# Motor wheel for guided carts and sorting robots

**Who and why**
- Builders of small warehouse vehicles want a drive wheel with its motor and encoder inside, so that the chassis needs no separate drive train.
- Volume: 10,000 a year.

**Performance**
- Supply 24 V DC, through the vehicle's own three-phase servo drive.
- 5 N m continuous, 10 N m peak, 300 rpm, both directions. Full continuous rating in air of 25 °C.
- Carries 150 kg on one wheel.
- Encoder resolves 0.1 mm of floor travel or finer.
- Rolls freely with the power off, so that staff can push a stopped cart. Parking brakes belong to the vehicle.

**Fit**
- Axle 64 mm above the floor, so the wheel is 128 mm across.
- Held at both ends in a fork: plates 4 mm thick, 99 mm apart inside, with open slots 12 mm wide for M14 x 1.5 ends, washers and nuts.
- At most 160 mm overall along the axle, including the cable where it leaves.
- At most 3.2 kg.
- One cable and one plug. A wheel is exchanged without cutting or soldering.

**Environment**
- Warehouse floors of concrete, dusty and sometimes damp. The tread must grip on both.
- IP54.
- Air of 5 to 40 °C. Reduced continuous torque is accepted above 25 °C.

**Maker**
- A small-motor maker.
- Assembly is at benches with hand presses; there is no automatic line.
- Tool money is short: where the two sides of the wheel need the same job done, one tool should serve both.

The designer's answer:

## What the cart asks of one wheel

At 300 rpm a 128 mm wheel covers π x 0.128 x 5 = 2.0 m/s. Rated torque is 5 / 0.064 = 78 N at the floor and 157 W; peak is 156 N. The payload is 150 x 9.81 = 1,470 N, or 735 N on each side. Everything that turns must fit in the 99 mm between the fork plates.

## Four choices that fix the layout

| Question | Chosen | Alternative at the brief's limits | Why it loses |
|---|---|---|---|
| Gear | none, magnets outside the winding | small motor with a 5:1 planetary set, 1 N m at 1,500 rpm | lighter, but a pushed cart drags the gears, and backlash sits between motor and floor |
| Rotor | outside, gap at 40 mm radius, 38 mm long | inside, gap at about 28 mm | torque goes with radius squared: 38 x (40/28)² = 78 mm long, with 59 mm between the bearings |
| Cable | through a bored shaft | groove along the shaft | a 6.6 mm groove cuts through the bearing seat and the seal's track |
| Position | optical disc round the shaft, plus Hall sensors | Hall sensors alone | 60 steps a turn is 402 / 60 = 6.7 mm |

An encoder chip on the axis is out too: the fork holds both shaft ends still.

So the shaft and winding stand still, and a ring of magnets, two covers and the tyre turn round them. No wire crosses the joint.

## 5 N m without a gear

Eighteen teeth face twenty magnets. This pairing has a winding factor of 0.945, and its cogging splits into 180 small steps a turn. Each tooth is 5.4 mm wide. At about 1.7 T it carries 5.4 x 38 x 1.7 = 0.35 mWb. Six coils of 16 turns in series give 0.35 x 96 x 0.945 = 32 mWb.

- Torque: 1.5 x 10 pole pairs x 0.032 x 10.6 A = 5.1 N m, at 7.5 A rms. At 16 A rms it is 10.9 N m cold.
- Voltage: 314 rad/s x 0.032 x √3 = 17.4 V between lines at 300 rpm; with the hot winding's drop, (10 + 10.6 x 0.21) x √3 = 21 V, under the 24 V bus.
- Heat: a phase has 0.16 ohm cold, about 0.21 hot; 3 x 7.5² x 0.21 = 35 W. With iron loss I expect 40 W.

The heat leaves through an aluminium carrier into the shaft. I estimate 90 °C at the carrier in air of 25 °C, still to be tested. The board's connector is good to 105 °C, so a thermistor on the coils lets the drive cut the current at 115 °C of the winding.

## 150 kg through a hollow shaft

The bearings' centres are 34.5 mm from the middle and the fork plates' 51.5 mm, so the shaft bends under 735 x 17 = 12.5 N m. The 17 mm journal with its 8 mm bore has a section modulus of 459 mm³: 27 MPa. Bending between the bearings is under 0.01 mm, small against the 0.5 mm air gap.

The 6003 bearings carry 3,250 N each at rest against 735 N. They are tight in the covers, where the load runs round the outer ring, and slide on the shaft. The loosest pair grips by 0.006 mm, gone in a cover at 40 °C, so the outer rings need retaining compound too. Each inner ring stands against a solid shoulder. A shim picked at assembly leaves 0.05 to 0.15 mm of end play.

The bearings must pass over the fork shoulders, so these are only 17 mm across. Beside a 12 mm slot that leaves 34 mm² of contact. Nuts at 20 N m pull 7 kN, already 210 MPa there. I hold them at that torque with threadlocker, and let flats in the slots take the motor's reaction.

Drive torque goes from magnets to ring to tyre and never loads the cover screws. They hold weight: six M4 at 3 kN and a friction of 0.15 grip 2.7 kN a side.

## Pieces, materials and processes

| Piece | Material | Process | What it asks of the shape |
|---|---|---|---|
| Shaft | 42CrMo4 | turned, milled, ground | steps that fall toward both ends |
| Stator carrier | aluminium 6061-T6 | extruded, turned, broached | constant section with open windows |
| Lamination, 76 | M400-50A | stamped | one 0.5 mm outline |
| End insulator, 2 | PA6-GF30 V0 | injection moulded | 1° draft, even walls |
| Slot liner, 18 | PET | die-cut, creased | flat strip |
| Coil, 18 | copper | wire wound round the tooth | two layers |
| Hall board | FR4 | etched, soldered | ring and wing in one plane |
| Rotor ring | steel S235 | turned from tube | it is also the magnets' return path |
| Tyre | natural rubber | moulded on the ring | sloping groove walls |
| Cover, 2 | aluminium A380 | die-cast, turned | 2.5 mm walls, ribs drafted along the pull |
| Disc hub | aluminium 6061-T6 | turned from tube | bore, pilot and disc face in one set-up |

At 10,000 wheels a year the die, the moulds and the stamping tool should pay, which tool prices must show. One cover and one insulator each serve both sides; the price is an unused disc seat on one cover.

## Getting signals out

The disc has 1,536 lines, or 6,144 counts. It turns with the cable side's cover, 1.35 mm from a read head on the Hall board. The same board carries three Hall sensors standing in slot mouths, and the thermistor.

One 6.6 mm cable holds three phase cores and nine signal cores. It enters by a slanted slot in the long shaft end, runs down the bore and opens through a window into the carrier's recess. Epoxy in the window seals the bore and anchors the cable. The plug is 11.5 mm across, so the M14 nut passes over it.

Bought parts are the magnets, bearings, lip seals, shim, key, code disc, read head, sensors, connectors, splices, cable, guard sleeve, potting, sealant and fasteners.

## Building against the magnets' pull

1. Set the key, thread the cable through the bare shaft and pot the window.
2. Bond the laminations on the carrier, fit insulators and liners, wind and varnish.
3. Press the carrier onto the shaft, crimp the three phases, then plug in and screw down the board.
4. Mould the tyre on the ring before any magnet is near the heat, then bond the magnets.
5. Screw on the plain cover with its bearing and seal, and pick the shim.
6. Lower this rotor over the stator in a press, on a pilot screwed to the short shaft end. Without the pilot the magnets snatch the stator sideways.
7. Fit the second cover with the disc, then washers and nuts.

In the cart, the whole wheel is exchanged: two nuts and one plug. The cable is potted and the tyre is bonded to its ring, so neither is a field repair.

## Check against the brief

| Target | Verdict |
|---|---|
| 5 N m, 10 N m peak, 300 rpm, 24 V | not shown: 5.1 and 10.9 N m assume 1.7 T and cold magnets, and 90 °C is an estimate; field and heat must be calculated warm. Both directions are alike. The peak comes only below full speed: at 300 rpm and hot, 16 A rms would need (10 + 22.6 x 0.21) x √3 = 26 V between lines. The buyer must say if that will do; if not, the coils need fewer turns and more current. Torque and temperature to be tested |
| 150 kg | met: with the load centred, bearings 4.4 times their share and shaft 27 MPa; with all of it on the tyre's edge, 2.5 times and 41 MPa, or 123 with a notch factor of 3, where tempered 42CrMo4 endures over 300. Side loads in turns and the rubber's life to be tested |
| 0.1 mm resolution | met: 402 / 6,144 = 0.065 mm |
| Rolls freely | no gear or brake; seal drag and cogging to be tested |
| 128 mm wheel | met unloaded; how far the rubber gives under 150 kg is to be tested |
| Fork | met at nominal size: noses clear each plate by 2 mm; plate, washer and nut take 13.5 of the 14.5 mm short end. The 12 mm flats and 99 mm shoulders still need minus tolerances |
| 160 mm overall | met: 143.3 mm, with the cable bent at its least radius of 20 mm |
| 3.2 kg | met by estimate, 2.8 kg; to be weighed |
| One plug, no cutting | met |
| IP54 | lip seals, sealed joints and potted bore; to be tested |
| 5 to 40 °C | to be tested; above 25 °C the drive may have to cut continuous torque |
| Grip | block tread; to be tested |
| Shared tools, bench assembly | met: covers and insulators are common, and presses do the heavy steps |
| 10,000 a year | processes suit it; not costed |

Weak spots still open:
- The narrow fork shoulders limit the nuts to 20 N m; the buyer must confirm that his plates bear 210 MPa.
- The board has little temperature margin at full torque. When the coils reach 115 °C it is near 105 °C, its connector's limit; tests must show whether the drive has to cut earlier.
- The disc's two glue gaps can put it 0.08 mm off centre, which shifts the reading by about 0.2 mm of travel once a turn, although the resolution is finer. A jig must centre it while the glue sets.
- The read head's pin-out and gap, and the guard sleeve's wall, must be checked against their data sheets before ordering.

design.py (build123d, millimetres) builds the pieces and their assembly, and ends with product, the parts list, where each made piece names the folder of its shop programs. Its other words: bodies: what moves as one, the first standing still; joins: how the copies of a body hold; joints: a tree, each at 0 in the pose drawn; flexible: thin and springy; cables: drawn only; order: each copy with the way it comes from, and how far; show: about six seconds of the product at work; stands: false if it is held, hung or bolted down; mounted: what a wall, door or bench holds; part_of: the larger machine; in_place: wound, tied or threaded where it sits; carries: the load of its use; yearly: how many are made in a year; spec: the ratings, loads, sizes and flows of such a product; drives: what moves each axis; tools: tool points with their payload; tolerances: datums, sizes and fits that matter, by piece. Part 1 of 2:

FILE: design.py
"""Hub servo motor wheel, 4.5 inch: 128 mm block tread, double shaft, 24 V, 5 N m, 300 rpm, built-in encoder."""

from math import cos, degrees, radians, sin, tan

from build123d import *


# Round pieces have their axis on Z. Z is measured from the wheel's middle plane, toward the long shaft end;
# angles run from straight back (X) over the top (Y).

# Tyre
TYRE_D = 128
TYRE_W = 51
BLOCKS = 20
RING_GROOVE_PITCH = 12.5
GROOVE_DEPTH, GROOVE_DRAFT = 2.5, 15
RING_GROOVE_FLOOR, CROSS_GROOVE_FLOOR = 1.2, 1
BLOCK_CORNER, BLOCK_EDGE = 1.4, 0.8
GROOVE_SLANT = 11
TREAD_CLOCK = 1

# Rotor ring and magnets
RING_D = 102
RING_BORE = 86  # H7, for magnets and cover spigots
WAIST_D, WAIST_W, WAIST_TOP_W = 93, 16, 31  # keys the tyre
STOP_D, STOP_W, STOP_RAMP = 84, 0.5, 2.2  # the magnets stand on it
MAGNETS, MAGNET_JOINT = 20, 0.06  # butted edge to edge over a film of glue, which sets their pitch
AIR_GAP = 0.5
GLUE_LINE = 0.04
LEAD_IN = 0.5

# Covers
FLANGE_D, FLANGE_T = 104, 3.5
FLANGE_IN = TYRE_W / 2
FLANGE_OUT = FLANGE_IN + FLANGE_T
SCREWS, SCREW_PCD, SCREW_CLOCK = 6, 94, 21
SCREW_D, SCREW_HOLE = 4, 4.5
SCREW_L, SCREW_TAP_DEPTH, SCREW_DRILL_DEPTH = 10, 8, 10.5
DOME_ROOT_D, DOME_TOP_D = 83.5, 74.5
DOME_EDGE_Z, DOME_CROWN_Z = 39.7, 40
RIB_W, RIB_H = 5.5, 1
BOSS_D, BOSS_Z = 41, 42.5
NOSE_ROOT_D, NOSE_D, NOSE_Z = 34.5, 28, 47.5
CAST_STOCK = 0.4
WALL = 2.5
SPIGOT_D, SPIGOT_BORE, SPIGOT_Z = RING_BORE - 0.08, 82, 21.5  # a slip fit
INNER_RIBS, INNER_RIB_W, INNER_RIB_Z = 12, 1.8, 35.8
HUB_SEAT_D, HUB_SEAT_Z = 40, 32.4  # for the disc hub
RELIEF_D, RELIEF_H = 31, 0.5  # clears the bearing's inner ring
NOSE_BORE = 18

# Bearings 6003-2RS C3, lip seals 17 x 25 x 4 and the shim
BEARING_BORE, BEARING_D, BEARING_W = 17, 35, 10
INNER_RING_D, BALL_PCD, BALL_D = 22.8, 26, 4.5
BEARING_Z, BEARING_PRESS = 29.5, 0.025
BEARING_SEAT_LIMITS = (-0.042, -0.017)  # P7, still tight in a warm cover
SEAL_D, SEAL_W, SEAL_Z = 25, 4, 42
SEAL_PRESS, LIP_PRESS = 0.2, 0.4  # the rubber's oversize in the cover and on the shaft
# Each inner ring stands against a solid shoulder, so that side loads go through steel both ways. Shaft and rotor are gauged,
# and the shim (DIN 988) is picked from 0.5 to 1.7 in steps of 0.1 to leave an end play of 0.05 to 0.15.
SHIM_D, SHIM_T, END_PLAY = 24, 1, 0.1
SHIM_Z = SHIM_T + END_PLAY - BEARING_Z

# Shaft: M14 x 1.5 ends, with flats for the fork's 12 mm slots. The flats take the torque; the nuts go on with threadlocker
# at 20 N m, which is 7 kN, or 210 MPa between a shoulder and the fork.
SHORT_END, LONG_END = -64, 74.5
SHOULDER_Z = 49.5
THREAD_D, THREAD_PITCH, THREAD_CHAMFER = 14, 1.5, 1
FLATS, FLATS_CLOCK = 12, -35
JOURNAL_D = BEARING_BORE - 0.01  # h6
SEAT_D, SEAT_PRESS, SEAT_Z = 20, 0.06, -17  # H7/v6, still tight in a hot carrier
PILOT_D = 19.9  # on it the carrier slides 5 onto the key's full width before the seat grips
COLLAR_D, COLLAR_Z = 22, 5
CABLE_BORE, CABLE_BORE_Z, DRILL_POINT = 8, 6.5, 1.45
SLOT_W = 7.94
WINDOW_Z = (6.5, 25.5)
EXIT_Z, EXIT_ANGLE = 58, 30
KEY_W, KEY_L, KEY_Z, KEY_CLOCK = 6, 28, -12, 225  # DIN 6885 A
KEYWAY_SHAFT, KEYWAY_HUB = 3.5, 2.8
KEYWAY_W, KEYWAY_L = KEY_W - 0.02, KEY_L + 0.2  # P9 in the shaft
WASHER_BORE, WASHER_D, WASHER_T = 15, 28, 2.5  # ISO 7089
NUT_AF, NUT_T, NUT_CLOCKS = 21, 7, (-6, 26)  # ISO 8675, the fine-pitch form of ISO 4035

# Stator: 18 teeth, 16 turns a tooth
STATOR_D, STATOR_BORE, STATOR_CLOCK = 80, 39, 90
# The pack is gauged under pressure, and a sheet is left out or added to keep it within 0.25; that much falls on the short side.
SHEET, SHEETS = 0.5, 76  # with its bonding varnish
STACK_Z = SHEET * SHEETS / 2
TEETH, TOOTH_W = 18, 5.4
TOOTH_PITCH = 360 / TEETH
SLOT_ROOT_R, TIP_ROOT_R, TIP_R = 23.7, 37.8, 39
MOUTH_W, SLOT_CORNER = 5, 0.5  # all mouths alike: wide enough for a Hall sensor, and at a minimum of cogging
TAB_W, TAB_H = 4, 1.2
PEGS, PEG_R, PEG_D, PEG_L, PEG_HOLE = 9, 22, 1.8, 2, 2  # under every second tooth, where their cogging cancels
PEG_CLOCK = 1.5 * TOOTH_PITCH
LINER_T, LINER_PROUD, LINER_TOP_R = 0.25, 0.5, 37.2
WIRE_D, WIRE_PITCH = 1.2, 1.28  # the copper, and its pitch over the enamel; 0.16 ohm a phase
FIRST_TURN_R, INNER_TURNS, OUTER_TURNS = 24.35, 11, 5
END_TURN_Z, CROSSOVER_LIFTS, TAIL_Z = STACK_Z + LINER_PROUD, (0.9, 1.5), 21.4
CROWN_R = TOOTH_W / 2 + LINER_T
INSULATOR_T, INSULATOR_BORE, LIP_H, LIP_W = 1.2, 41.2, 4.5, 8.4
DRAFT = 1

# Stator carrier: its flange, on the cable side, stops the laminations and seats the board
CARRIER_D = STATOR_BORE - 2 * GLUE_LINE
CARRIER_FLANGE_D, BOARD_Z = 40.8, 26
CARRIER_HUB_D, CARRIER_RIM_BORE, RECESS_D = 25.6, 34, 30
SPOKES, SPOKE_W, SPOKE_CORNER = 4, 10, 1.5
WINDOW_R = (CARRIER_HUB_D + CARRIER_RIM_BORE) / 4
TAB_GROOVE_W, TAB_GROOVE_R = TAB_W + 0.2, 18

# Hall board: it also carries the read head, and closes the carrier's recess over the leads
BOARD_T, BOARD_BORE, BOARD_RING_D = 1.2, COLLAR_D + 0.2, 43  # the collar centres it
WING_R, WING_SPAN = 38, 73
BOARD_SCREW_R, BOARD_SCREW_ANGLES, BOARD_HOLE = 17.7, (-135, -45, 45), 2.7  # in three spokes, so that it fits one way only
BOARD_SCREW_D, BOARD_SCREW_L, BOARD_TAP_DRILL = 2.5, 6, 2.05
BOARD_TAP_DEPTH, BOARD_DRILL_DEPTH = 6, 7.5
HALL_ANGLES = (-60, 0, 60)  # 120 electrical degrees apart
HALL_W, HALL_T, HALL_H, HALL_R = 4.1, 1.6, 3, 39.1  # TO-92 flat
LEAD_W, LEAD_PITCH, LEAD_HOLE, LEAD_R = 0.4, 1.27, 0.7, 36.5
# A sensor hangs under the board with its branded face to the magnets, so its supply (pin 1) lies at +Y and its output (pin 3) at -Y.
HALL_PINS_Y = (LEAD_PITCH, 0, -LEAD_PITCH)
NTC_R, NTC_ANGLE, NTC_PITCH = 26.5, 30, 2
SOCKET_R, SOCKET_SIDES, SOCKET_H, SOCKET_END = 12.8, (1.15, 2.05), 4.2, 1.5  # PicoBlade, upright, under the board
CONTACT_PITCH, CONTACT_W, CONTACT_TAIL, CONTACT_HOLE = 1.25, 0.3, 2.3, 0.5
SOCKET_WALL, PLUG_IN, PLUG_OUT, PLUG_GRIP = 0.5, 2.6, 1.4, 0.04
# The socket's contacts from pin 1, at -Y, and the colour of each one's core
SIGNALS = {"HALL_V": "green", "ENC_A": "white", "ENC_B": "purple", "HALL_W": "blue", "+5V": "red", "GND": "black",
           "HALL_U": "yellow", "NTC2": "orange", "NTC1": "grey"}
CONTACTS_Y = [(k - (len(SIGNALS) - 1) / 2) * CONTACT_PITCH for k in range(len(SIGNALS))]

# Encoder
TRACK_R, HEAD_ANGLE = 27.6, -40  # 1536 lines at 225 an inch
HEAD_W, HEAD_H = 4, 1.05  # 1.35 from the disc, of 0.85 to 1.85 allowed
DISC_D, DISC_BORE, DISC_T = 60, 44, 0.3
DISC_HUB_T, DISC_PILOT_H, DISC_LEAD_IN = 2.5, 0.5, 0.2
DISC_Z = HUB_SEAT_Z - DISC_HUB_T

# Cable: three phase cores and a screened bundle of nine lie in a circle of 5.4, under a jacket of 0.6
CABLE_D, PHASE_D, CORE_D = 6.6, 1.8, 0.7
SIGNAL_D, SIGNAL_BEND = 2.7, 4  # over the bundled cores, without the screen, and the radius of its bends
JACKET_Z, POTTING_Z, CABLE_BEND_Z = 26, 36, 55.5
GUARD_D, GUARD_ARC = 7.8, 32
PIGTAIL_L, PIGTAIL_ANGLE = 48, 112
MOTOR_PLUG_D, MOTOR_PLUG_L = 11.5, 32  # passes through nut, washer, bearing and board
SPLICE_D, SPLICE_L, SPLICE_Z = 4, 10, -16  # each stands in a window of the carrier, mouth to the short side
SPLICE_ANGLES, STAR_ANGLE = (-102, -78, 78), 180
JUMPER_Z, BEND_RATIO = 26, 3.1
PIGTAIL_Z = CABLE_BEND_Z + BEND_RATIO * CABLE_D * tan(radians(PIGTAIL_ANGLE / 2))
# Where the cores lie in the bore (x, y), and the corners of each lead's way (radius, angle, z)
PHASE_SPOTS, PHASE_TURNS_Z, PHASE_STEP = ((-1.8, 0), (-0.8, -1.6), (-0.8, 1.6)), ((16.4, 9.4), (17, 10), (17, 10)), 16.1
PHASE_WAYS = ([(15.5, -50, -24.2)], [(14.5, -42, -21.8)], [(14.5, 42, -21.8)])
SIGNAL_SPOT = (1.1, 0)
SIGNAL_WAY = [(14.2, -3, 21.5), (13.6, -45, 20), (13.6, -85, 17.5), (13.6, -125, 14.5), (13.6, -165, 11.5), (13.6, 155, 9), (13.6, 122, 8)]
FEED_WAYS = ([(20.2, -94, -25.6)], [(19, -55, -25)], [(19, 55, -25)])
CROSSOVER_WAY = [(30, 20, -24.6), (29.2, 40, -24.4), (28.4, 60, -24.4), (27.6, 80, -24.4), (26.9, 100, -24.6)]
STAR_WAYS = ([(26.5, 155, -26.6), (20, 166, -25)], [(25.5, 219, -26), (19.5, 203, -25)], [(29.5, 246, -24.6), (26.5, 227, -26), (16.5, 214, -24.6)])

AXLE = Plane.YZ.location * Pos(0, TYRE_D / 2, 0)
FLIP = Rot(180, 0, 0)
ON_FLOOR = (Align.CENTER, Align.CENTER, Align.MIN)


def polar(r, angle, z=0):
    return Vector(r * cos(radians(angle)), r * sin(radians(angle)), z)


def half_section(points, rounds=()):
    """A profile of (radius, z) points to revolve about Z; rounds: (index of a point, radius)."""
    with BuildSketch(Plane.XZ) as profile:
        with BuildLine():
            Polyline(*points, close=True)
        make_face()
        for index, radius in rounds:
            fillet(profile.vertices().sort_by_distance(points[index])[0], radius)
    return profile.sketch


def sector(radii, start, end, corner):
    """A piece of a ring, from one angle to another, with round corners."""
    with BuildSketch() as outline:
        with BuildLine():
            inner, outer = (CenterArc((0, 0), r, start, end - start) for r in radii)
            Line(inner @ 0, outer @ 0)
            Line(inner @ 1, outer @ 1)
        make_face()
        fillet(outline.vertices(), corner)
    return outline.sketch


def tube(outside, bore, length):
    with BuildPart() as part:
        with BuildSketch():
            Circle(outside / 2)
            Circle(bore / 2, mode=Mode.SUBTRACT)
        extrude(amount=length)
    return part.part


# ---------------------------------------------------------------- the turning link


def ring_outside():
    """The ring's outside, from one end to the other: the tyre is moulded onto it."""
    half = [(WAIST_D / 2, WAIST_W / 2), (RING_D / 2, WAIST_TOP_W / 2), (RING_D / 2, TYRE_W / 2)]
    return [(r, -z) for r, z in reversed(half)] + half


def ring_inside():
    bore, end = RING_BORE / 2, TYRE_W / 2
    stop = [(bore, -STACK_Z), (STOP_D / 2, -STACK_Z), (STOP_D / 2, -STACK_Z - STOP_W), (bore, -STACK_Z - STOP_W - STOP_RAMP)]
    return [(bore + LEAD_IN, end), (bore, end - LEAD_IN), *stop, (bore, LEAD_IN - end), (bore + LEAD_IN, -end)]


def make_rotor_ring():
    with BuildPart() as ring:
        revolve(half_section(ring_outside() + ring_inside()), Axis.Z)
        for face in (Plane.XY.offset(TYRE_W / 2), Plane((0, 0, -TYRE_W / 2), x_dir=(1, 0, 0), z_dir=(0, 0, -1))):
            with Locations(face), PolarLocations(SCREW_PCD / 2, SCREWS):
                Hole(SCREW_D / 2, SCREW_TAP_DEPTH)
                Hole(3.3 / 2, SCREW_DRILL_DEPTH)
    return ring.part


def block_outline(height, left, right):
    """A tread block's outline, this high over the grooves' floor, between two ring grooves; X runs round the tyre and Y across it."""
    lean, slant, half_pitch = tan(radians(GROOVE_DRAFT)), tan(radians(GROOVE_SLANT)), radians(180 / BLOCKS)
    floor = TYRE_D / 2 - GROOVE_DEPTH
    half = floor * sin(half_pitch) - CROSS_GROOVE_FLOOR / 2 - height * tan(radians(GROOVE_DRAFT) - half_pitch)
    sides = [y + way * (RING_GROOVE_FLOOR / 2 + height * lean) for y, way in ((left, 1), (right, -1))]
    with BuildSketch(Plane.YZ.offset(floor * cos(half_pitch) + height)) as outline:
        Polygon(*[(way * half - slant * y, y) for way, y in ((-1, sides[0]), (1, sides[0]), (1, sides[1]), (-1, sides[1]))], align=None)
        fillet(outline.vertices(), BLOCK_CORNER)
    return outline.sketch


def tread_block(left, right):
    with BuildPart() as block:
        loft([block_outline(height, left, right) for height in (-1, GROOVE_DEPTH + 2)])
        Cylinder(TYRE_D / 2, TYRE_W, rotation=(0, 0, 180), mode=Mode.INTERSECT)
        fillet(block.faces().sort_by(Axis.X)[-1].edges(), BLOCK_EDGE)
    return block.part


def make_tyre():
    floor, half = TYRE_D / 2 - GROOVE_DEPTH, RING_GROOVE_PITCH / 2
    with BuildPart() as blocks:
        # The outer rows run on past the tyre's sides, and are trimmed there.
        for row, left, right in ((-3, -2 * half, half), (-1, -half, half), (1, -half, half), (3, -half, 2 * half)):
            turn = -degrees(row * half * tan(radians(GROOVE_SLANT)) / (TYRE_D / 2))
            with Locations(Pos(0, 0, row * half) * Rot(0, 0, turn)):
                add(tread_block(left, right))
        Cylinder(TYRE_D, TYRE_W, mode=Mode.INTERSECT)
    with BuildPart() as tyre:
        revolve(half_section([(floor, TYRE_W / 2), (floor, -TYRE_W / 2)] + ring_outside()), Axis.Z)
        with PolarLocations(0, BLOCKS):
            add(blocks.part)
    return tyre.part


def make_magnet():
    inner, outer = STATOR_D / 2 + AIR_GAP, RING_BORE / 2 - GLUE_LINE
    half_arc = 180 / MAGNETS - degrees(MAGNET_JOINT / (inner + outer))
    with BuildPart() as magnet:
        extrude(sector((inner, outer), -half_arc, half_arc, 0.3), STACK_Z, both=True)
        chamfer(magnet.edges().group_by(Axis.Z)[0] + magnet.edges().group_by(Axis.Z)[-1], 0.2)
    return magnet.part


def dome_radius(z):
    """The dome's outside at a height."""
    return DOME_ROOT_D / 2 - (DOME_ROOT_D - DOME_TOP_D) / 2 * (z - FLANGE_OUT) / (DOME_EDGE_Z - FLANGE_OUT)


def cover_flange():
    """The turned flange, from the spigot's end round to the root of the ribs."""
    spigot, rim = SPIGOT_D / 2, FLANGE_D / 2
    return [(spigot - LEAD_IN, SPIGOT_Z), (spigot, SPIGOT_Z + LEAD_IN), (spigot, FLANGE_IN), (rim, FLANGE_IN),
            (rim, FLANGE_OUT - LEAD_IN), (rim - LEAD_IN, FLANGE_OUT), (DOME_ROOT_D / 2 + RIB_H, FLANGE_OUT)]


def cover_nose():
    return [(NOSE_ROOT_D / 2, BOSS_Z), (NOSE_D / 2, NOSE_Z), (NOSE_BORE / 2, NOSE_Z)]


def cover_bore():
    """Bearing seat, relief, seal seat and the shaft's hole, from the inside outward."""
    seat, floor, seal = (BEARING_D - BEARING_PRESS) / 2, BEARING_Z + BEARING_W, SEAL_D / 2
    return [(seat + LEAD_IN, BEARING_Z), (seat, BEARING_Z + LEAD_IN), (seat, floor), (RELIEF_D / 2, floor), (RELIEF_D / 2, floor + RELIEF_H),
            (seal + LEAD_IN, floor + RELIEF_H), (seal, floor + RELIEF_H + 2 * LEAD_IN), (seal, SEAL_Z + SEAL_W), (NOSE_BORE / 2, SEAL_Z + SEAL_W)]


def cover_hub_seat():
    seat = HUB_SEAT_D / 2
    return [(BOSS_D / 2 + 0.2, HUB_SEAT_Z), (seat, HUB_SEAT_Z), (seat, BEARING_Z + LEAD_IN), (seat - LEAD_IN, BEARING_Z)]


def make_cover():
    land, rib_top = FLANGE_OUT + CAST_STOCK, DOME_EDGE_Z + RIB_H
    outside = [(dome_radius(land) + RIB_H, land), (dome_radius(land), land), (DOME_TOP_D / 2, DOME_EDGE_Z),
               (BOSS_D / 2 + 0.1, DOME_CROWN_Z), (BOSS_D / 2, BOSS_Z)]
    ceiling = [(SPIGOT_BORE / 2, SPIGOT_Z), (SPIGOT_BORE / 2 - 0.3, FLANGE_IN - 1), (dome_radius(DOME_EDGE_Z - WALL) - WALL, DOME_EDGE_Z - WALL),
               (BOSS_D / 2 + 0.4, DOME_CROWN_Z - WALL)]
    section = cover_flange() + outside + cover_nose() + cover_bore()[::-1] + cover_hub_seat()[::-1] + ceiling[::-1]
    rounds = [(section.index(p), r) for p, r in ((outside[1], 0.6), (outside[2], 1.2), (outside[3], 0.5), (outside[4], 0.5),
                                                 (ceiling[1], 3), (ceiling[2], 1.5), (ceiling[3], 1))]
    over_ribs = [(DOME_ROOT_D / 2 + RIB_H, FLANGE_OUT), (dome_radius(rib_top) + RIB_H, rib_top), (BOSS_D / 2 - 0.5, DOME_CROWN_Z + RIB_H),
                 (BOSS_D / 2 - 0.5, DOME_CROWN_Z - 1), (DOME_TOP_D / 2 - 1, DOME_EDGE_Z - 1), (DOME_ROOT_D / 2 - 1, FLANGE_OUT)]
    with BuildPart() as outer_rib:
        with BuildSketch(Plane.YZ):
            with Locations((0, FLANGE_OUT - 1)):
                Trapezoid(RIB_W + 0.4, BOSS_Z - FLANGE_OUT + 1, 90 - 1.5, align=(Align.CENTER, Align.MIN))
        extrude(amount=FLANGE_D / 2)
        revolve(half_section(over_ribs, [(1, 1)]), Axis.Z, mode=Mode.INTERSECT)
    with BuildPart() as inner_rib:
        with BuildSketch(Plane.YZ.offset(BOSS_D / 2 - 0.5)):
            with Locations((0, INNER_RIB_Z)):
                Trapezoid(INNER_RIB_W, DOME_EDGE_Z - 1 - INNER_RIB_Z, 90 + 6, align=(Align.CENTER, Align.MIN))
        extrude(amount=(DOME_TOP_D - BOSS_D) / 2)
    with BuildPart() as cover:
        revolve(half_section(section, rounds), Axis.Z)
        with PolarLocations(0, SCREWS, 180 / SCREWS):
            add(outer_rib.part)
        with PolarLocations(0, INNER_RIBS):
            add(inner_rib.part)
        with Locations((0, 0, FLANGE_OUT)), PolarLocations(SCREW_PCD / 2, SCREWS):
            Hole(SCREW_HOLE / 2, FLANGE_T)
    return cover.part


def disc_hub_section():
    bore, pilot, top = HUB_SEAT_D / 2 + GLUE_LINE, DISC_BORE / 2 - GLUE_LINE, DISC_Z - DISC_PILOT_H
    return [(bore, top), (pilot - DISC_LEAD_IN, top), (pilot, top + DISC_LEAD_IN), (pilot, DISC_Z), (DISC_D / 2, DISC_Z), (DISC_D / 2, HUB_SEAT_Z),
            (bore + 0.3, HUB_SEAT_Z), (bore, HUB_SEAT_Z - 0.3)]


def make_disc_hub():
    with BuildPart() as hub:
        revolve(half_section(disc_hub_section()), Axis.Z)
    return hub.part


def make_code_disc():
    return tube(DISC_D, DISC_BORE, DISC_T)


def make_bearing_inner_ring():
    with BuildPart() as ring:
        add(tube(INNER_RING_D, BEARING_BORE, BEARING_W))
        with Locations((0, 0, BEARING_W / 2)):
            Torus(BALL_PCD / 2, BALL_D / 2 + 0.02, mode=Mode.SUBTRACT)
    return ring.part


def make_bearing_outer_ring():
    """With its seals, which stand back from the faces, and its balls, which run in the inner ring's groove."""
    inner, race, outer = INNER_RING_D / 2 + 0.1, BEARING_D / 2 - 2.8, BEARING_D / 2
    half = [(inner, 0.3), (race, 0.3), (race, 0), (outer - 0.3, 0), (outer, 0.3)]
    with BuildPart() as ring:
        revolve(half_section(half + [(r, BEARING_W - z) for r, z in reversed(half)]), Axis.Z)
        with Locations((0, 0, BEARING_W / 2)):
            Torus(BALL_PCD / 2, BALL_D / 2)
    return ring.part


def make_lip_seal():
    """A dirt seal without a spring. Its lip points outward, against water; the shaft enters by the cone at its back, 17.8 wide."""
    lip, rim = (JOURNAL_D - LIP_PRESS) / 2, (SEAL_D + SEAL_PRESS) / 2
    section = [(rim, SEAL_W), (rim, 0), (lip + 0.6, 0), (lip + 0.6, 1.2), (lip, SEAL_W - 1.2), (lip, SEAL_W - 0.9), (lip + 0.5, SEAL_W - 0.3),
               (lip + 1.5, SEAL_W - 0.3), (lip + 1.5, 1.1), (rim - 1.1, 1.1), (rim - 1.1, SEAL_W)]
    with BuildPart() as seal:
        revolve(half_section(section), Axis.Z)
    return seal.part


# ---------------------------------------------------------------- the fixed link


def shaft_short_side():
    """The shaft's outside, from the short end to the collar."""
    thread, journal, pilot, seat = THREAD_D / 2, JOURNAL_D / 2, PILOT_D / 2, (SEAT_D + SEAT_PRESS) / 2
    return [(thread - THREAD_CHAMFER, SHORT_END), (thread, SHORT_END + THREAD_CHAMFER), (thread, -SHOULDER_Z),
            (journal - 0.3, -SHOULDER_Z), (journal, -SHOULDER_Z + 0.7), (journal, SHIM_Z), (pilot - 0.3, SHIM_Z), (pilot, SHIM_Z + 0.5),
            (pilot, SEAT_Z - 1), (seat, SEAT_Z), (seat, COLLAR_Z), (COLLAR_D / 2, COLLAR_Z)]


def shaft_long_side():
    """The shaft's outside, from the long end to the collar."""
    thread, journal = THREAD_D / 2, JOURNAL_D / 2
    return [(thread - THREAD_CHAMFER, LONG_END), (thread, LONG_END - THREAD_CHAMFER), (thread, SHOULDER_Z),
            (journal - 0.3, SHOULDER_Z), (journal, SHOULDER_Z - 0.7), (journal, BEARING_Z), (COLLAR_D / 2 - 0.3, BEARING_Z), (COLLAR_D / 2, BEARING_Z - 0.3)]


def window_outline():
    with BuildSketch(Plane.YZ) as outline:
        with Locations((0, sum(WINDOW_Z) / 2)):
            SlotOverall(WINDOW_Z[1] - WINDOW_Z[0], SLOT_W, rotation=90)
    return outline.sketch


def make_shaft():
    bore = [(CABLE_BORE / 2 + LEAD_IN, LONG_END), (CABLE_BORE / 2, LONG_END - LEAD_IN), (CABLE_BORE / 2, CABLE_BORE_Z), (0, CABLE_BORE_Z - DRILL_POINT)]
    keyway_floor = Plane(polar(SEAT_D / 2 - KEYWAY_SHAFT, KEY_CLOCK, KEY_Z), x_dir=(0, 0, 1), z_dir=polar(1, KEY_CLOCK))
    slant = Plane.XY.offset(EXIT_Z).rotated((0, EXIT_ANGLE, 0))
    beyond = EXIT_Z + THREAD_D / tan(radians(EXIT_ANGLE))
    with BuildPart() as shaft:
        revolve(half_section([(0, SHORT_END)] + shaft_short_side() + shaft_long_side()[::-1] + bore), Axis.Z)
        for side in (-1, 1):
            with BuildSketch(Plane.XY.offset(side * SHOULDER_Z).rotated((0, 0, FLATS_CLOCK))):
                with GridLocations(FLATS + 4, 0, 2, 1):
                    Rectangle(4, THREAD_D)
            extrude(amount=side * (LONG_END - SHOULDER_Z), mode=Mode.SUBTRACT)
        with BuildSketch(keyway_floor):
            SlotOverall(KEYWAY_L, KEYWAY_W)
        extrude(amount=KEY_W, mode=Mode.SUBTRACT)
        # The cores come out of the bore through this window, into the carrier's recess.
        extrude(window_outline(), COLLAR_D, mode=Mode.SUBTRACT)
        # The cable leaves the long end through a slanted slot.
        with BuildSketch(slant):
            Circle(SLOT_W / 2)
        extrude(amount=2 * THREAD_D, mode=Mode.SUBTRACT)
        with BuildSketch(Plane.XZ):
            Polygon((0, EXIT_Z), (THREAD_D, beyond), (0, beyond), align=None)
        extrude(amount=SLOT_W / 2, both=True, mode=Mode.SUBTRACT)
    return shaft.part


def make_key():
    with BuildPart() as key:
        with BuildSketch():
            SlotOverall(KEY_L, KEY_W)
        extrude(amount=KEY_W)
    return key.part


def carrier_section(outside, bore):
    """The extruded section: hub, four spokes and rim, with the groove that clocks the laminations."""
    with BuildSketch() as windows:
        Circle(CARRIER_RIM_BORE / 2)
        Circle(CARRIER_HUB_D / 2, mode=Mode.SUBTRACT)
        with PolarLocations(WINDOW_R, SPOKES):
            Rectangle(SPOKE_W, SPOKE_W, mode=Mode.SUBTRACT)
        fillet(windows.vertices(), SPOKE_CORNER)
    with BuildSketch() as section:
        Circle(outside / 2)
        with Locations((TAB_GROOVE_R, 0)):
            RectangleRounded(outside / 2, TAB_GROOVE_W, 0.4, align=(Align.MIN, Align.CENTER), mode=Mode.SUBTRACT)
        Circle(bore / 2, mode=Mode.SUBTRACT)
        add(windows.sketch, mode=Mode.SUBTRACT)
    return section.sketch


def carrier_outside():
    seat, flange = CARRIER_D / 2, CARRIER_FLANGE_D / 2
    return [(seat - LEAD_IN, -STACK_Z), (seat, LEAD_IN - STACK_Z), (seat, STACK_Z), (flange, STACK_Z), (flange, BOARD_Z)]


def carrier_inside():
    """The recess that takes the leads, and the bore."""
    recess, bore = RECESS_D / 2, SEAT_D / 2
    return [(recess, BOARD_Z), (recess, COLLAR_Z), (bore + LEAD_IN, COLLAR_Z), (bore, COLLAR_Z - LEAD_IN), (bore, -STACK_Z)]


def carrier_holes():
    return [polar(BOARD_SCREW_R, STATOR_CLOCK - KEY_CLOCK + a, BOARD_Z) for a in BOARD_SCREW_ANGLES]


def make_carrier():
    with BuildPart() as carrier:
        extrude(carrier_section(CARRIER_FLANGE_D + 1, SEAT_D - 1), BOARD_Z, both=True)
        revolve(half_section(carrier_outside() + carrier_inside()), Axis.Z, mode=Mode.INTERSECT)
        with BuildSketch():
            Rectangle(SEAT_D / 2 + KEYWAY_HUB, KEY_W + 0.02, align=(Align.MIN, Align.CENTER))
        extrude(amount=STACK_Z, both=True, mode=Mode.SUBTRACT)
        with Locations(*carrier_holes()):
            Hole(BOARD_SCREW_D / 2, BOARD_TAP_DEPTH)
            Hole(BOARD_TAP_DRILL / 2, BOARD_DRILL_DEPTH)
    return carrier.part


def slot_half_width(r):
    """Between two parallel-sided teeth, at r along the slot's middle line."""
    half = radians(TOOTH_PITCH / 2)
    return r * tan(half) - TOOTH_W / 2 / cos(half)


def slot_outline():
    """One slot on the X axis, as corners (x, y, radius)."""
    root, tip = slot_half_width(SLOT_ROOT_R), slot_half_width(TIP_ROOT_R)
    half = [(SLOT_ROOT_R, root, SLOT_CORNER), (TIP_ROOT_R, tip, SLOT_CORNER), (TIP_R, MOUTH_W / 2, 0.25), (STATOR_D / 2 + 1, MOUTH_W / 2, 0.25)]
    return [(x, -y, r) for x, y, r in half] + half[::-1]


def rounded_polygon(corners):
    with BuildSketch() as outline:
        Polygon(*[c[:2] for c in corners], align=None)
        for x, y, radius in corners:
            fillet(outline.vertices().sort_by_distance((x, y, 0))[0], radius)
    return outline.sketch


def make_lamination():
    slot = rounded_polygon(slot_outline())
    with BuildPart() as lamination:
        with BuildSketch():
            Circle(STATOR_D / 2)
            Circle(STATOR_BORE / 2, mode=Mode.SUBTRACT)
            with PolarLocations(STATOR_BORE / 2, 1, KEY_CLOCK - STATOR_CLOCK):
                RectangleRounded(2 * TAB_H, TAB_W, SLOT_CORNER)
            with PolarLocations(0, TEETH):
                add(slot, mode=Mode.SUBTRACT)
            with PolarLocations(PEG_R, PEGS, PEG_CLOCK):
                Circle(PEG_HOLE / 2, mode=Mode.SUBTRACT)
        extrude(amount=SHEET)
    return lamination.part


def insulator_hollow():
    """The groove under a crown, which keeps its wall even."""
    with BuildPart() as hollow:
        with BuildSketch(Plane.YZ.offset(FIRST_TURN_R + 0.3)):
            Circle(CROWN_R - INSULATOR_T)
        extrude(amount=TIP_ROOT_R - FIRST_TURN_R - 1.5)
    return hollow.part


def make_insulator():
    """Lies on a face of the stack: a round crown on each tooth for the end turns, between a collar and a lip."""
    lean = LIP_H * tan(radians(DRAFT))
    ring, collar = SLOT_ROOT_R, SLOT_ROOT_R - INSULATOR_T
    with BuildPart() as tooth:
        with BuildSketch(Plane.YZ.offset(collar + 0.4)):
            with Locations((0, LINER_PROUD)):
                Circle(CROWN_R)
            Rectangle(TOOTH_W, LIP_H, align=(Align.CENTER, Align.MIN), mode=Mode.INTERSECT)
        extrude(amount=TIP_ROOT_R - collar)
        with BuildSketch():
            with Locations((TIP_ROOT_R + INSULATOR_T / 2, 0)):
                RectangleRounded(INSULATOR_T, LIP_W, 0.3)
        extrude(amount=LIP_H, taper=DRAFT)
        add(insulator_hollow(), mode=Mode.SUBTRACT)
    section = [(INSULATOR_BORE / 2, 0), (ring - 0.1, 0), (ring - 0.1 - lean, LIP_H), (collar - 0.1 + lean, LIP_H), (collar - 0.1, INSULATOR_T), (INSULATOR_BORE / 2, INSULATOR_T)]
    with BuildPart() as insulator:
        revolve(half_section(section, [(4, 0.4)]), Axis.Z)
        with PolarLocations(0, TEETH, TOOTH_PITCH / 2):
            add(tooth.part)
        with PolarLocations(PEG_R, PEGS, PEG_CLOCK), Locations(FLIP):
            Cone(PEG_D / 2, PEG_D / 2 - 0.1, PEG_L, align=ON_FLOOR)
    return insulator.part


def make_slot_liner():
    """A strip of film, creased to the slot."""
    half = [(SLOT_ROOT_R, slot_half_width(SLOT_ROOT_R)), (LINER_TOP_R, slot_half_width(LINER_TOP_R))]
    with BuildPart() as liner:
        with BuildSketch():
            with BuildLine():
                FilletPolyline(*half[::-1], *[(x, -y) for x, y in half], radius=SLOT_CORNER + LINER_T)
                offset(amount=LINER_T, side=Side.LEFT)
            make_face()
        extrude(amount=END_TURN_Z, both=True)
    return liner.part


def coil_conductors():
    """Where the wire passes through the two slots, in the order of winding: (along the tooth, across it)."""
    inner = CROWN_R + WIRE_D / 2
    outer = inner + WIRE_PITCH
    turns = [FIRST_TURN_R + k * WIRE_PITCH for k in range(INNER_TURNS)]
    first_layer = [(r, side * inner) for r in turns for side in (1, -1)]
    second_layer = [(r, side * outer) for r in turns[::-1][:OUTER_TURNS] for side in (1, -1)]
    return first_layer + second_layer


def coil_end_turns():
    """Each half circle between two conductors: (from, to, z of its centre). Where the layers change, two of them climb over the ones before."""
    spots, lifts = coil_conductors(), dict(zip((2 * INNER_TURNS - 1, 2 * INNER_TURNS + 1), CROSSOVER_LIFTS))
    return [(Vector(*a), Vector(*b), END_TURN_Z + lifts.get(k, 0) if k % 2 else -END_TURN_Z) for k, (a, b) in enumerate(zip(spots, spots[1:]))]


def make_coil():
    """One tooth's winding, with the tooth along X; both tails stand at the same end."""
    start = Vector(*coil_conductors()[0], TAIL_Z)
    with BuildPart() as coil:
        with BuildLine() as wire:
            here = start
            for a, b, z in coil_end_turns():
                level, crown = Vector(0, 0, z), Vector(0, 0, (b - a).length / 2 * (1 if z > 0 else -1))
                Line(here, a + level)
                ThreePointArc(a + level, (a + b) / 2 + level + crown, b + level)
                here = b + level
            Line(here, (here.X, here.Y, TAIL_Z))
        with BuildSketch(Plane.XY.offset(TAIL_Z)):
            with Locations((start.X, start.Y)):
                Circle(WIRE_D / 2)
        sweep(path=wire.line)
    return coil.part


def hall_lead_holes():
    return [(Rot(0, 0, a) * Pos(LEAD_R, y)).position for a in HALL_ANGLES for y in HALL_PINS_Y]


def ntc_holes():
    return [polar(NTC_R + k * NTC_PITCH / 2, NTC_ANGLE) for k in (-1, 1)]


def hall_board_outline():
    """A ring on the carrier, and a wing over the coil ends."""
    with BuildSketch() as outline:
        add(sector((BOARD_BORE / 2 + 1, WING_R), -WING_SPAN, WING_SPAN, 1.5))
        Circle(BOARD_RING_D / 2)
        for side in (-1, 1):
            fillet(outline.vertices().sort_by_distance(polar(BOARD_RING_D / 2, side * WING_SPAN))[0], 2)
        Circle(BOARD_BORE / 2, mode=Mode.SUBTRACT)
    return outline.sketch


def make_hall_board():
    with BuildPart() as board:
        extrude(hall_board_outline(), BOARD_T)
        with Locations(*[polar(BOARD_SCREW_R, a) for a in BOARD_SCREW_ANGLES]):
            Hole(BOARD_HOLE / 2)
        with Locations(*hall_lead_holes(), *ntc_holes()):
            Hole(LEAD_HOLE / 2)
        with Locations(*[(SOCKET_R, y) for y in CONTACTS_Y]):
            Hole(CONTACT_HOLE / 2)
    return board.part


def make_hall_sensor():
    """Stands in a slot's mouth, with its chamfered, branded face outward; its three leads are cranked inward to the board."""
    top = STACK_Z - 0.5
    with BuildPart() as sensor:
        with Locations((HALL_R, 0, top - HALL_H / 2)):
            Box(HALL_T, HALL_W, HALL_H)
        chamfer(sensor.edges().filter_by(Axis.Z).group_by(Axis.X)[-1], 0.4)
        path = [(HALL_R, top), (HALL_R, BOARD_Z - 3.5), (LEAD_R, BOARD_Z - 0.7), (LEAD_R, BOARD_Z + BOARD_T + 0.4)]
        with BuildSketch(*[Plane.XZ.offset(y) for y in HALL_PINS_Y]):
            Polygon(*[(r + LEAD_W / 2, z) for r, z in path], *[(r - LEAD_W / 2, z) for r, z in reversed(path)], align=None)
        extrude(amount=LEAD_W / 2, both=True)
    return sensor.part


def make_thermistor():
    """Lies on the end turns, under the board."""
    coil_top = END_TURN_Z + CROWN_R + WIRE_D + 0.05
    with BuildPart() as ntc:
        with Locations((0, 0, coil_top)):
            Box(NTC_PITCH + 2, 2.4, 1.8, align=ON_FLOOR)
        fillet(ntc.edges(), 0.4)
        with Locations((0, 0, coil_top + 1)), GridLocations(NTC_PITCH, 0, 2, 1):
            Cylinder(LEAD_W / 2, BOARD_Z + BOARD_T - coil_top - 0.6, align=ON_FLOOR)
    return ntc.part


def socket_outline(z, inset):
    """The header's outline round its row of contacts, less this much all round."""
    with BuildSketch(Plane.XY.offset(z)) as outline:
        with Locations(((SOCKET_SIDES[1] - SOCKET_SIDES[0]) / 2, 0)):
            Rectangle(sum(SOCKET_SIDES) - 2 * inset, 2 * (CONTACTS_Y[-1] + SOCKET_END - inset))
    return outline.sketch


def make_socket():
    """Hangs under the board, mouth down; its contacts stand off centre, which keys the plug."""
    with BuildPart() as socket:
        extrude(socket_outline(-SOCKET_H, 0), SOCKET_H)
        extrude(socket_outline(-SOCKET_H, SOCKET_WALL), PLUG_IN, mode=Mode.SUBTRACT)
        with Locations(*[(0, y) for y in CONTACTS_Y]):
            Box(CONTACT_W, CONTACT_W, CONTACT_TAIL, align=ON_FLOOR)
    return socket.part


def make_plug():
    """The crimp housing, in its header's coordinates."""
    with BuildPart() as plug:
        extrude(socket_outline(-SOCKET_H, SOCKET_WALL - PLUG_GRIP / 2), PLUG_IN)
        extrude(socket_outline(-SOCKET_H - PLUG_OUT, 0), PLUG_OUT)
    return plug.part


def make_read_head():
    """Its lamp's window (-X, toward the shaft) and its detector's lie one behind the other, along the disc's lines."""
    with BuildPart() as head:
        Box(HEAD_W, HEAD_W, HEAD_H, align=ON_FLOOR)
        with BuildSketch(Plane.XY.offset(HEAD_H)):
            with Locations((-1.1, 0)):
                Circle(0.5)
            with Locations((0.8, 0)):
                Rectangle(1.6, 2.8)
        extrude(amount=-0.1, mode=Mode.SUBTRACT)
    return head.part


def make_motor_plug():
    """Along Z from its cable end: strain relief, ribbed grip, and a keyed shroud round the contacts."""
    r, grip = MOTOR_PLUG_D / 2, MOTOR_PLUG_L - 8
    ribs = [p for z in (12, 15, 18) for p in ((r, z), (r - 0.5, z), (r - 0.5, z + 1), (r, z + 1))]
    section = [(0, 0), (CABLE_D / 2 + 0.6, 0), (r - 1, 8), (r, 9), *ribs, (r, grip), (r - 0.8, grip), (r - 0.8, MOTOR_PLUG_L),
               (r - 1.6, MOTOR_PLUG_L), (r - 1.6, grip), (0, grip)]
    with BuildPart() as plug:
        revolve(half_section(section), Axis.Z)
        with Locations((0, 0, grip)):
            with PolarLocations(1.3, 3):
                Cylinder(0.75, 6, align=ON_FLOOR)
            with PolarLocations(3.2, len(SIGNALS) + 1, 18):
                Cylinder(0.3, 5, align=ON_FLOOR)
            with Locations((r - 1.7, 0, 0)):
                Box(0.8, 1, 7, align=ON_FLOOR)
    return plug.part


def make_splice():
    """A closed-end crimp in its sleeve: all its wires enter at z = 0."""
    with BuildPart() as splice:
        Cylinder(SPLICE_D / 2, SPLICE_L, align=ON_FLOOR)
        fillet(splice.edges().filter_by(GeomType.CIRCLE), 0.4)
    return splice.part


def bends(radius, corners):
    """Places and directions along a way, straight from corner to corner, with bends of this radius."""
    corners = [Vector(c) for c in corners]
    ways = [(b - a).normalized() for a, b in zip(corners, corners[1:])]
    marks = [(corners[0], ways[0])]
    for corner, before, after in zip(corners[1:], ways, ways[1:]):
        half = radians(before.get_angle(after) / 2)
        middle = corner + (after - before).normalized() * radius * (1 / cos(half) - 1)
        marks += [(corner - before * radius * tan(half), before), (middle, (before + after).normalized()), (corner + after * radius * tan(half), after)]
    return marks + [(corners[-1], ways[-1])]


def contact(y, z=BOARD_Z - SOCKET_H - PLUG_OUT):
    """Where a core leaves the signal plug."""
    return Vector(SOCKET_R, y, z).rotate(Axis.Z, STATOR_CLOCK)


def phase_ways():
    """From the jacket's end out of the shaft's window, through the carrier's window that faces it, and over to the three splices."""
    ways = []
    for (x, y), (high, low), way, splice in zip(PHASE_SPOTS, PHASE_TURNS_Z, PHASE_WAYS, SPLICE_ANGLES):
        level, entry = way[0][2], WINDOW_R - 0.7
        ways.append(bends(BEND_RATIO * PHASE_D, [(x, y, JACKET_Z), (x, y, high), (x + PHASE_STEP, y, low), (x + PHASE_STEP, y, level),
                                                 *[polar(*p) for p in way], polar(entry, splice, level), polar(entry, splice, SPLICE_Z)]))
    return ways


def signal_way():
    """Out of the window and three quarters round the shaft: slack enough to plug the board in while it is held clear."""
    return bends(SIGNAL_BEND, [(*SIGNAL_SPOT, JACKET_Z), (*SIGNAL_SPOT, SIGNAL_WAY[0][2]), *[polar(*p) for p in SIGNAL_WAY], contact(0, SIGNAL_WAY[-1][2]), contact(0)])


def lead_room(d, marks):
    """What a lead takes up, as far as the end of its second bend."""
    places = [place for place, _ in marks]
    with BuildPart() as room:
        with BuildLine() as way:
            for here, start, middle, end in zip(places[0:6:3], places[1::3], places[2::3], places[3::3]):
                Line(here, start)
                ThreePointArc(start, middle, end)
        with BuildSketch(Plane(places[0], z_dir=marks[0][1])):
            Circle(d / 2)
        sweep(path=way.line)
    return room.part


def make_window_potting():
    """Poured into the open window of the bare shaft, up to the guard sleeve: it seals the bore and the jacket's end, and anchors jacket and cores."""
    rooms = [lead_room(PHASE_D, way) for way in phase_ways()] + [lead_room(SIGNAL_D, signal_way())]
    bore, jacket = CABLE_BORE / 2, CABLE_D / 2
    with BuildPart() as potting:
        extrude(window_outline(), COLLAR_D)
        Cylinder(COLLAR_D / 2, BEARING_Z, align=ON_FLOOR, mode=Mode.INTERSECT)
        revolve(half_section([(0, CABLE_BORE_Z - DRILL_POINT), (bore, CABLE_BORE_Z), (bore, POTTING_Z), (jacket, POTTING_Z), (jacket, JACKET_Z), (0, JACKET_Z)]), Axis.Z)
        for room in rooms:
            add(room, mode=Mode.SUBTRACT)
    return potting.part


def make_guard_sleeve():
    """Shrunk onto the jacket: it centres the cable in the bore, dams the potting, and lies between the cable and the slot's edges."""
    with BuildPart() as guard:
        with BuildLine(Plane.XZ) as way:
            Line((0, POTTING_Z), (0, CABLE_BEND_Z))
            CenterArc((BEND_RATIO * CABLE_D, CABLE_BEND_Z), BEND_RATIO * CABLE_D, 180, -GUARD_ARC)
        with BuildSketch(Plane.XY.offset(POTTING_Z)):
            Circle(GUARD_D / 2)
            Circle(CABLE_D / 2, mode=Mode.SUBTRACT)
        sweep(path=way.line)
    return guard.part


def make_joint_sealant():
    """A bead in the ring's chamfer, between spigot and joint face; the screw holes lie outside it, and are blind."""
    spigot, bore, root = SPIGOT_D / 2, RING_BORE / 2, FLANGE_IN - LEAD_IN
    with BuildPart() as bead:
        revolve(half_section([(spigot, root), (bore, root), (bore + LEAD_IN, FLANGE_IN), (spigot, FLANGE_IN)]), Axis.Z)
    return bead.part


# ---------------------------------------------------------------- fasteners


def make_cover_screw():
    head_d, head_h, key = 7, 4, 3
    with BuildPart() as screw:
        revolve(half_section([(0, -SCREW_L), (SCREW_D / 2 - 0.45, -SCREW_L), (SCREW_D / 2, 0.45 - SCREW_L), (SCREW_D / 2, 0),
                              (head_d / 2, 0), (head_d / 2, head_h), (0, head_h)], [(5, 0.6)]), Axis.Z)
        with BuildSketch(Plane.XY.offset(head_h)):
            RegularPolygon(key / 2, 6, major_radius=False)
        extrude(amount=-2.2, mode=Mode.SUBTRACT)
    return screw.part


def make_board_screw():
    head_d, crown_d, head_h, key = 4.7, 2.2, 1.4, 1.5
    shank = [(0, -BOARD_SCREW_L), (BOARD_SCREW_D / 2 - 0.3, -BOARD_SCREW_L), (BOARD_SCREW_D / 2, 0.3 - BOARD_SCREW_L), (BOARD_SCREW_D / 2, 0)]
    with BuildPart() as screw:
        revolve(half_section(shank + [(head_d / 2, 0), (head_d / 2, 0.2), (head_d / 2 - 0.5, 1), (crown_d / 2, head_h), (0, head_h)], [(6, 2)]), Axis.Z)
        with BuildSketch(Plane.XY.offset(head_h)):
            RegularPolygon(key / 2, 6, major_radius=False)
        extrude(amount=-1, mode=Mode.SUBTRACT)
    return screw.part


def make_nut():
    flat, corner = NUT_AF / 2, NUT_AF / 2 / cos(radians(30)) + 0.1
    drop = (corner - flat + 0.3) * tan(radians(30))
    with BuildPart() as nut:
        with BuildSketch():
            RegularPolygon(flat, 6, major_radius=False)
        extrude(amount=NUT_T)
        revolve(half_section([(THREAD_D / 2, 0), (flat - 0.3, 0), (corner, drop), (corner, NUT_T - drop), (flat - 0.3, NUT_T), (THREAD_D / 2, NUT_T)]),
                Axis.Z, mode=Mode.INTERSECT)
    return nut.part

# ---------------------------------------------------------------- places

SIDES = (FLIP, Location())  # the short end's side, then the long end's
WHEEL = AXLE * Rot(0, 0, SCREW_CLOCK)
STATOR = AXLE * Rot(0, 0, STATOR_CLOCK)
WINDING = Rot(0, 0, STATOR_CLOCK) * FLIP  # tails, links and splices lie on the short side, away from board and disc
MOTOR_PLUG = Pos(0, 0, PIGTAIL_Z) * Rot(0, PIGTAIL_ANGLE, 0) * Pos(0, 0, PIGTAIL_L)

if __name__ == "__main__":
    cover, cover_screw, magnet, lip_seal = make_cover(), make_cover_screw(), make_magnet(), make_lip_seal()
    inner_ring, outer_ring, washer, nut = make_bearing_inner_ring(), make_bearing_outer_ring(), tube(WASHER_D, WASHER_BORE, WASHER_T), make_nut()
    lamination, insulator, slot_liner, coil = make_lamination(), make_insulator(), make_slot_liner(), make_coil()
    joint_sealant, hall_sensor, splice, board_screw = make_joint_sealant(), make_hall_sensor(), make_splice(), make_board_screw()
    assembly = Compound(children=[
        AXLE * make_shaft(),  # Shaft-1
        AXLE * Rot(0, 0, KEY_CLOCK) * Pos(SEAT_D / 2 - KEYWAY_SHAFT, 0, KEY_Z) * Rot(0, 90, 0) * make_key(),  # Key-1
        AXLE * Rot(0, 0, KEY_CLOCK) * make_carrier(),  # Stator carrier-1
        *[STATOR * Pos(0, 0, k * SHEET - STACK_Z) * lamination for k in range(SHEETS)],  # Lamination
        *[STATOR * side * Rot(0, 0, turn) * Pos(0, 0, STACK_Z) * insulator for side, turn in zip(SIDES, (TOOTH_PITCH, 0))],  # End insulator
        *[STATOR * Rot(0, 0, k * TOOTH_PITCH) * slot_liner for k in range(TEETH)],  # Slot liner
        *[AXLE * WINDING * Rot(0, 0, (k + 0.5) * TOOTH_PITCH) * coil for k in range(TEETH)],  # Coil
        STATOR * Pos(0, 0, BOARD_Z) * make_hall_board(),  # Hall board-1
        *[STATOR * Rot(0, 0, a) * hall_sensor for a in HALL_ANGLES],  # Hall sensor
        STATOR * Rot(0, 0, NTC_ANGLE) * Pos(NTC_R, 0, 0) * make_thermistor(),  # Thermistor-1
        STATOR * Pos(SOCKET_R, 0, BOARD_Z) * make_socket(),  # Signal socket-1
        STATOR * Pos(SOCKET_R, 0, BOARD_Z) * make_plug(),  # Signal plug-1
        STATOR * Rot(0, 0, HEAD_ANGLE) * Pos(TRACK_R, 0, BOARD_Z + BOARD_T) * make_read_head(),  # Read head-1
        *[STATOR * Pos(polar(BOARD_SCREW_R, a, BOARD_Z + BOARD_T)) * board_screw for a in BOARD_SCREW_ANGLES],  # Board screw
        *[AXLE * Pos(polar(WINDOW_R, a, SPLICE_Z)) * splice for a in SPLICE_ANGLES],  # Phase splice
        AXLE * Pos(polar(WINDOW_R, STAR_ANGLE, SPLICE_Z)) * splice,  # Star splice-1
        AXLE * make_guard_sleeve(),  # Guard sleeve-1
        AXLE * make_window_potting(),  # Window potting-1
        AXLE * MOTOR_PLUG * make_motor_plug(),  # Motor plug-1
        WHEEL * make_rotor_ring(),  # Rotor ring-1
        AXLE * Rot(0, 0, TREAD_CLOCK) * make_tyre(),  # Tyre-1
        *[WHEEL * Rot(0, 0, k * 360 / MAGNETS) * magnet for k in range(0, MAGNETS, 2)],  # North magnet
        *[WHEEL * Rot(0, 0, k * 360 / MAGNETS) * magnet for k in range(1, MAGNETS, 2)],  # South magnet
        *[WHEEL * side * cover for side in SIDES],  # Cover
        *[WHEEL * side * joint_sealant for side in SIDES],  # Joint sealant
        *[WHEEL * side * Pos(polar(SCREW_PCD / 2, k * 360 / SCREWS, FLANGE_OUT)) * cover_screw for side in SIDES for k in range(SCREWS)],  # Cover screw
        *[AXLE * side * Pos(0, 0, BEARING_Z) * outer_ring for side in SIDES],  # Bearing outer ring
        *[AXLE * side * Pos(0, 0, BEARING_Z) * inner_ring for side in SIDES],  # Bearing inner ring
        *[AXLE * side * Pos(0, 0, SEAL_Z) * lip_seal for side in SIDES],  # Lip seal
        AXLE * Pos(0, 0, SHIM_Z - SHIM_T) * tube(SHIM_D, BEARING_BORE + 0.1, SHIM_T),  # Shim-1
        AXLE * make_disc_hub(),  # Disc hub-1
        AXLE * Pos(0, 0, DISC_Z - DISC_T) * make_code_disc(),  # Code disc-1
        *[AXLE * side * Pos(0, 0, SHOULDER_Z) * washer for side in SIDES],  # Washer
        *[AXLE * Rot(0, 0, clock) * side * Pos(0, 0, SHOULDER_Z + WASHER_T) * nut for side, clock in zip(SIDES, NUT_CLOCKS)],  # Nut
    ])


# ---------------------------------------------------------------- wiring


def cable(d, finish, marks):
    frame = Plane(AXLE)
    return {"d": d, "finish": finish, "through": [["stator", list(frame.from_local_coords(p)), list(frame.from_local_coords(way) - frame.origin)] for p, way in marks]}


def lead(d, finish, corners):
    return cable(d, finish, bends(BEND_RATIO * d, corners))


def laced(marks, offsets):
    """The way of each core in a bundle; offsets are square to the bundle's first direction, and turn with it."""
    cores = [[] for _ in offsets]
    for (place, way), (_, last) in zip(marks, marks[:1] + marks):
        if way.get_angle(last) > 0.01:
            offsets = [o.rotate(Axis((0, 0, 0), last.cross(way)), last.get_angle(way)) for o in offsets]
        for core, offset in zip(cores, offsets):
            core.append((place + offset, way))
    return cores


def fanned(cores):
    """After their last bend the cores spread to the plug's contacts, in the order of its pins."""
    row = sorted(cores, key=lambda core: core[-1][0].dot(polar(1, STATOR_CLOCK + 90)))
    return [core[:-1] + [(contact(y), Vector(0, 0, 1))] for core, y in zip(row, CONTACTS_Y)]


def tail(tooth, which, z):
    """Over a coil's first (0) or last (-1) conductor."""
    return (WINDING * Rot(0, 0, (tooth + 0.5) * TOOTH_PITCH) * Pos(*coil_conductors()[which], z)).position


def from_tail(start, *corners):
    """Magnet wire that runs on from a coil's tail."""
    return lead(WIRE_D, "copper", [tail(*start, TAIL_Z), tail(*start, JUMPER_Z), *corners])


def jumper(start, end, *between):
    return from_tail(start, *between, tail(*end, JUMPER_Z), tail(*end, TAIL_Z))


def into_splice(start, way, entry):
    corners = [polar(*p) for p in way]
    return from_tail(start, *corners, (entry.X, entry.Y, corners[-1].Z + 0.5), entry)


def winding():
    """Each phase is one unbroken wire, from its phase splice to the star splice: two opposite groups of three coils, the middle coil reversed."""
    wires = []
    for first in range(0, TEETH, 3):
        wires += [jumper((first + 2, -1), (first + 1, -1)), jumper((first + 1, 0), (first, 0))]
    for k, first in enumerate((6, 3, 0)):
        second, slot = first + TEETH // 2, STATOR_CLOCK - first * TOOTH_PITCH
        wires += [into_splice((first + 2, 0), FEED_WAYS[k], polar(WINDOW_R + 0.9, SPLICE_ANGLES[k], SPLICE_Z)),
                  jumper((first, -1), (second + 2, 0), *[polar(r, slot + angle, z) for r, angle, z in CROSSOVER_WAY]),
                  into_splice((second, -1), STAR_WAYS[k], polar(WINDOW_R, STAR_ANGLE, SPLICE_Z) + polar(0.8, STAR_ANGLE - 90 + 120 * k))]
    return wires


def harness():
    """The motor cable, and its cores from the jacket's end, where the screen ends too."""
    wires = [lead(CABLE_D, "black rubber", [(MOTOR_PLUG * Pos(0, 0, 2)).position, (0, 0, PIGTAIL_Z), (0, 0, JACKET_Z)])]
    wires += [cable(PHASE_D, f"{colour} plastic", way) for colour, way in zip(("yellow", "green", "blue"), phase_ways())]
    lay = [Vector()] + [polar((SIGNAL_D - CORE_D) / 2, k * 360 / (len(SIGNALS) - 1)) for k in range(len(SIGNALS) - 1)]
    return wires + [cable(CORE_D, f"{colour} plastic", core) for colour, core in zip(SIGNALS.values(), fanned(laced(signal_way(), lay)))]


def copies(piece, count):
    return [f"{piece}-{k + 1}" for k in range(count)]


def one_by_one(names, way, travel):
    return [{"put": [name], "from": way, "travel": travel} for name in names]


def on_axle(z, r=0, angle=0):
    return list(Plane(AXLE).from_local_coords(polar(r, angle, z)))


def across(angle):
    return [0, cos(radians(angle)), sin(radians(angle))]


LEFT, RIGHT = [-1, 0, 0], [1, 0, 0]
LAMINATIONS, COILS, LINERS = copies("Lamination", SHEETS), copies("Coil", TEETH), copies("Slot liner", TEETH)
POLES = [f"{pole} magnet-{k + 1}" for k in range(MAGNETS // 2) for pole in ("North", "South")]
MAGNET = {"material": "neodymium", "finish": "nickel", "grams": 9.1}
BEARING = {"bought": "deep-groove ball bearing 6003-2RS C3, 17 x 35 x 10, greased for life", "material": "bearing steel 100Cr6", "finish": "steel"}

product = {
    "name": "Hub servo motor wheel, 4.5 inch",
    "yearly": 10000,
    "pieces": {
        "Shaft": {"folder": "shaft", "material": "alloy steel 42CrMo4", "finish": "blackened steel"},
        "Stator carrier": {"folder": "stator_carrier", "material": "aluminium 6061-T6", "finish": "aluminium"},
        "Lamination": {"folder": "lamination", "material": "electrical steel M400-50A", "finish": "steel"},
        "End insulator": {"folder": "end_insulator", "material": "PA6-GF30 V0", "finish": "#e8e0c0 plastic"},
        "Slot liner": {"folder": "slot_liner", "material": "PET", "finish": "white plastic"},
        "Coil": {"folder": "coil", "material": "copper", "finish": "copper", "flexible": True},
        "Hall board": {"folder": "hall_board", "material": "FR4", "finish": "green plastic"},
        "Rotor ring": {"folder": "rotor_ring", "material": "mild steel S235", "finish": "steel"},
        "Tyre": {"folder": "tyre", "material": "rubber NR", "finish": "black rubber"},
        "Cover": {"folder": "cover", "material": "aluminium A380", "finish": "aluminium"},
        "Disc hub": {"folder": "disc_hub", "material": "aluminium 6061-T6", "finish": "aluminium"},
        "North magnet": {"bought": "neodymium arc magnet N42SH, R43 x R40.5 x 38, magnetised radially, north inside, nickel plated", **MAGNET},
        "South magnet": {"bought": "neodymium arc magnet N42SH, R43 x R40.5 x 38, magnetised radially, south inside, nickel plated", **MAGNET},
        "Bearing inner ring": {**BEARING},
        "Bearing outer ring": {**BEARING},
        "Lip seal": {"bought": "radial shaft seal VC 17 x 25 x 4 NBR", "material": "rubber NBR", "finish": "black rubber", "grams": 1.5},
        "Shim": {"bought": f"shim ring DIN 988 {BEARING_BORE} x {SHIM_D} x {SHIM_T}", "material": "steel", "finish": "steel", "grams": 1.8},
        "Key": {"bought": f"parallel key DIN 6885 A {KEY_W} x {KEY_W} x {KEY_L}", "material": "steel C45", "finish": "steel", "grams": 7.5},
        "Code disc": {"bought": "reflective encoder code disc, 1536 lines, 60 x 44 x 0.3", "material": "stainless steel 304", "finish": "chrome", "grams": 3},
        "Read head": {"bought": "reflective optical encoder sensor AEDR-9820, 225 lines an inch, 5 V, to 115 C", "finish": "black plastic", "grams": 0.04},
        "Hall sensor": {"bought": "Hall latch SS41F, 5 V, to 150 C", "finish": "black plastic", "grams": 0.12},
        "Thermistor": {"bought": "NTC thermistor 10k B3950", "finish": "black plastic", "grams": 0.1},
        "Signal socket": {"bought": "Molex PicoBlade header 53047-0910, to 105 C", "finish": "#efe8d0 plastic", "grams": 0.2},
        "Signal plug": {"bought": "Molex PicoBlade plug 51021-0900, to 105 C", "finish": "white plastic", "grams": 0.1},
        "Phase splice": {"bought": "serrated magnet wire crimp splice for 2.1 mm2, 19 A, in a closed glass braid sleeve", "finish": "white plastic", "grams": 0.4},
        "Star splice": {"bought": "serrated magnet wire crimp splice for 3.4 mm2, 19 A, in a closed glass braid sleeve", "finish": "white plastic", "grams": 0.5},
        "Guard sleeve": {"bought": "thin-wall adhesive-lined heat-shrink sleeve 9.5/4.8, wall 0.75 when fully shrunk, to 125 C", "material": "polyolefin", "finish": "black rubber", "grams": 0.4, "flexible": True},
        "Window potting": {"bought": "low-viscosity two-part epoxy potting compound", "material": "epoxy", "finish": "black plastic", "grams": 1.5},
        "Joint sealant": {"bought": "liquid silicone flange sealant", "material": "silicone", "finish": "white rubber", "grams": 0.05},
        "Motor plug": {"bought": "overmoulded keyed motor plug, 3 x 20 A, 9 signal contacts and one for the screen, IP67", "finish": "black plastic", "grams": 7},
        # Cover and board screws go in with threadlocker, which isn't drawn
        "Cover screw": {"bought": "ISO4762 M4x10", "finish": "nickel"},
        "Board screw": {"bought": "ISO7380 M2.5x6"},
        "Washer": {"bought": "ISO7089 M14", "finish": "zinc steel"},
        "Nut": {"bought": "ISO4035 M14x1.5", "finish": "zinc steel"},
    },
    "bodies": {
        "stator": ["Shaft-1"],
        "wheel": ["Rotor ring-1", "Tyre-1", *POLES, *copies("Cover", 2), *copies("Cover screw", 2 * SCREWS),
                  *copies("Bearing outer ring", 2), *copies("Lip seal", 2), *copies("Joint sealant", 2), "Disc hub-1", "Code disc-1"],
    },
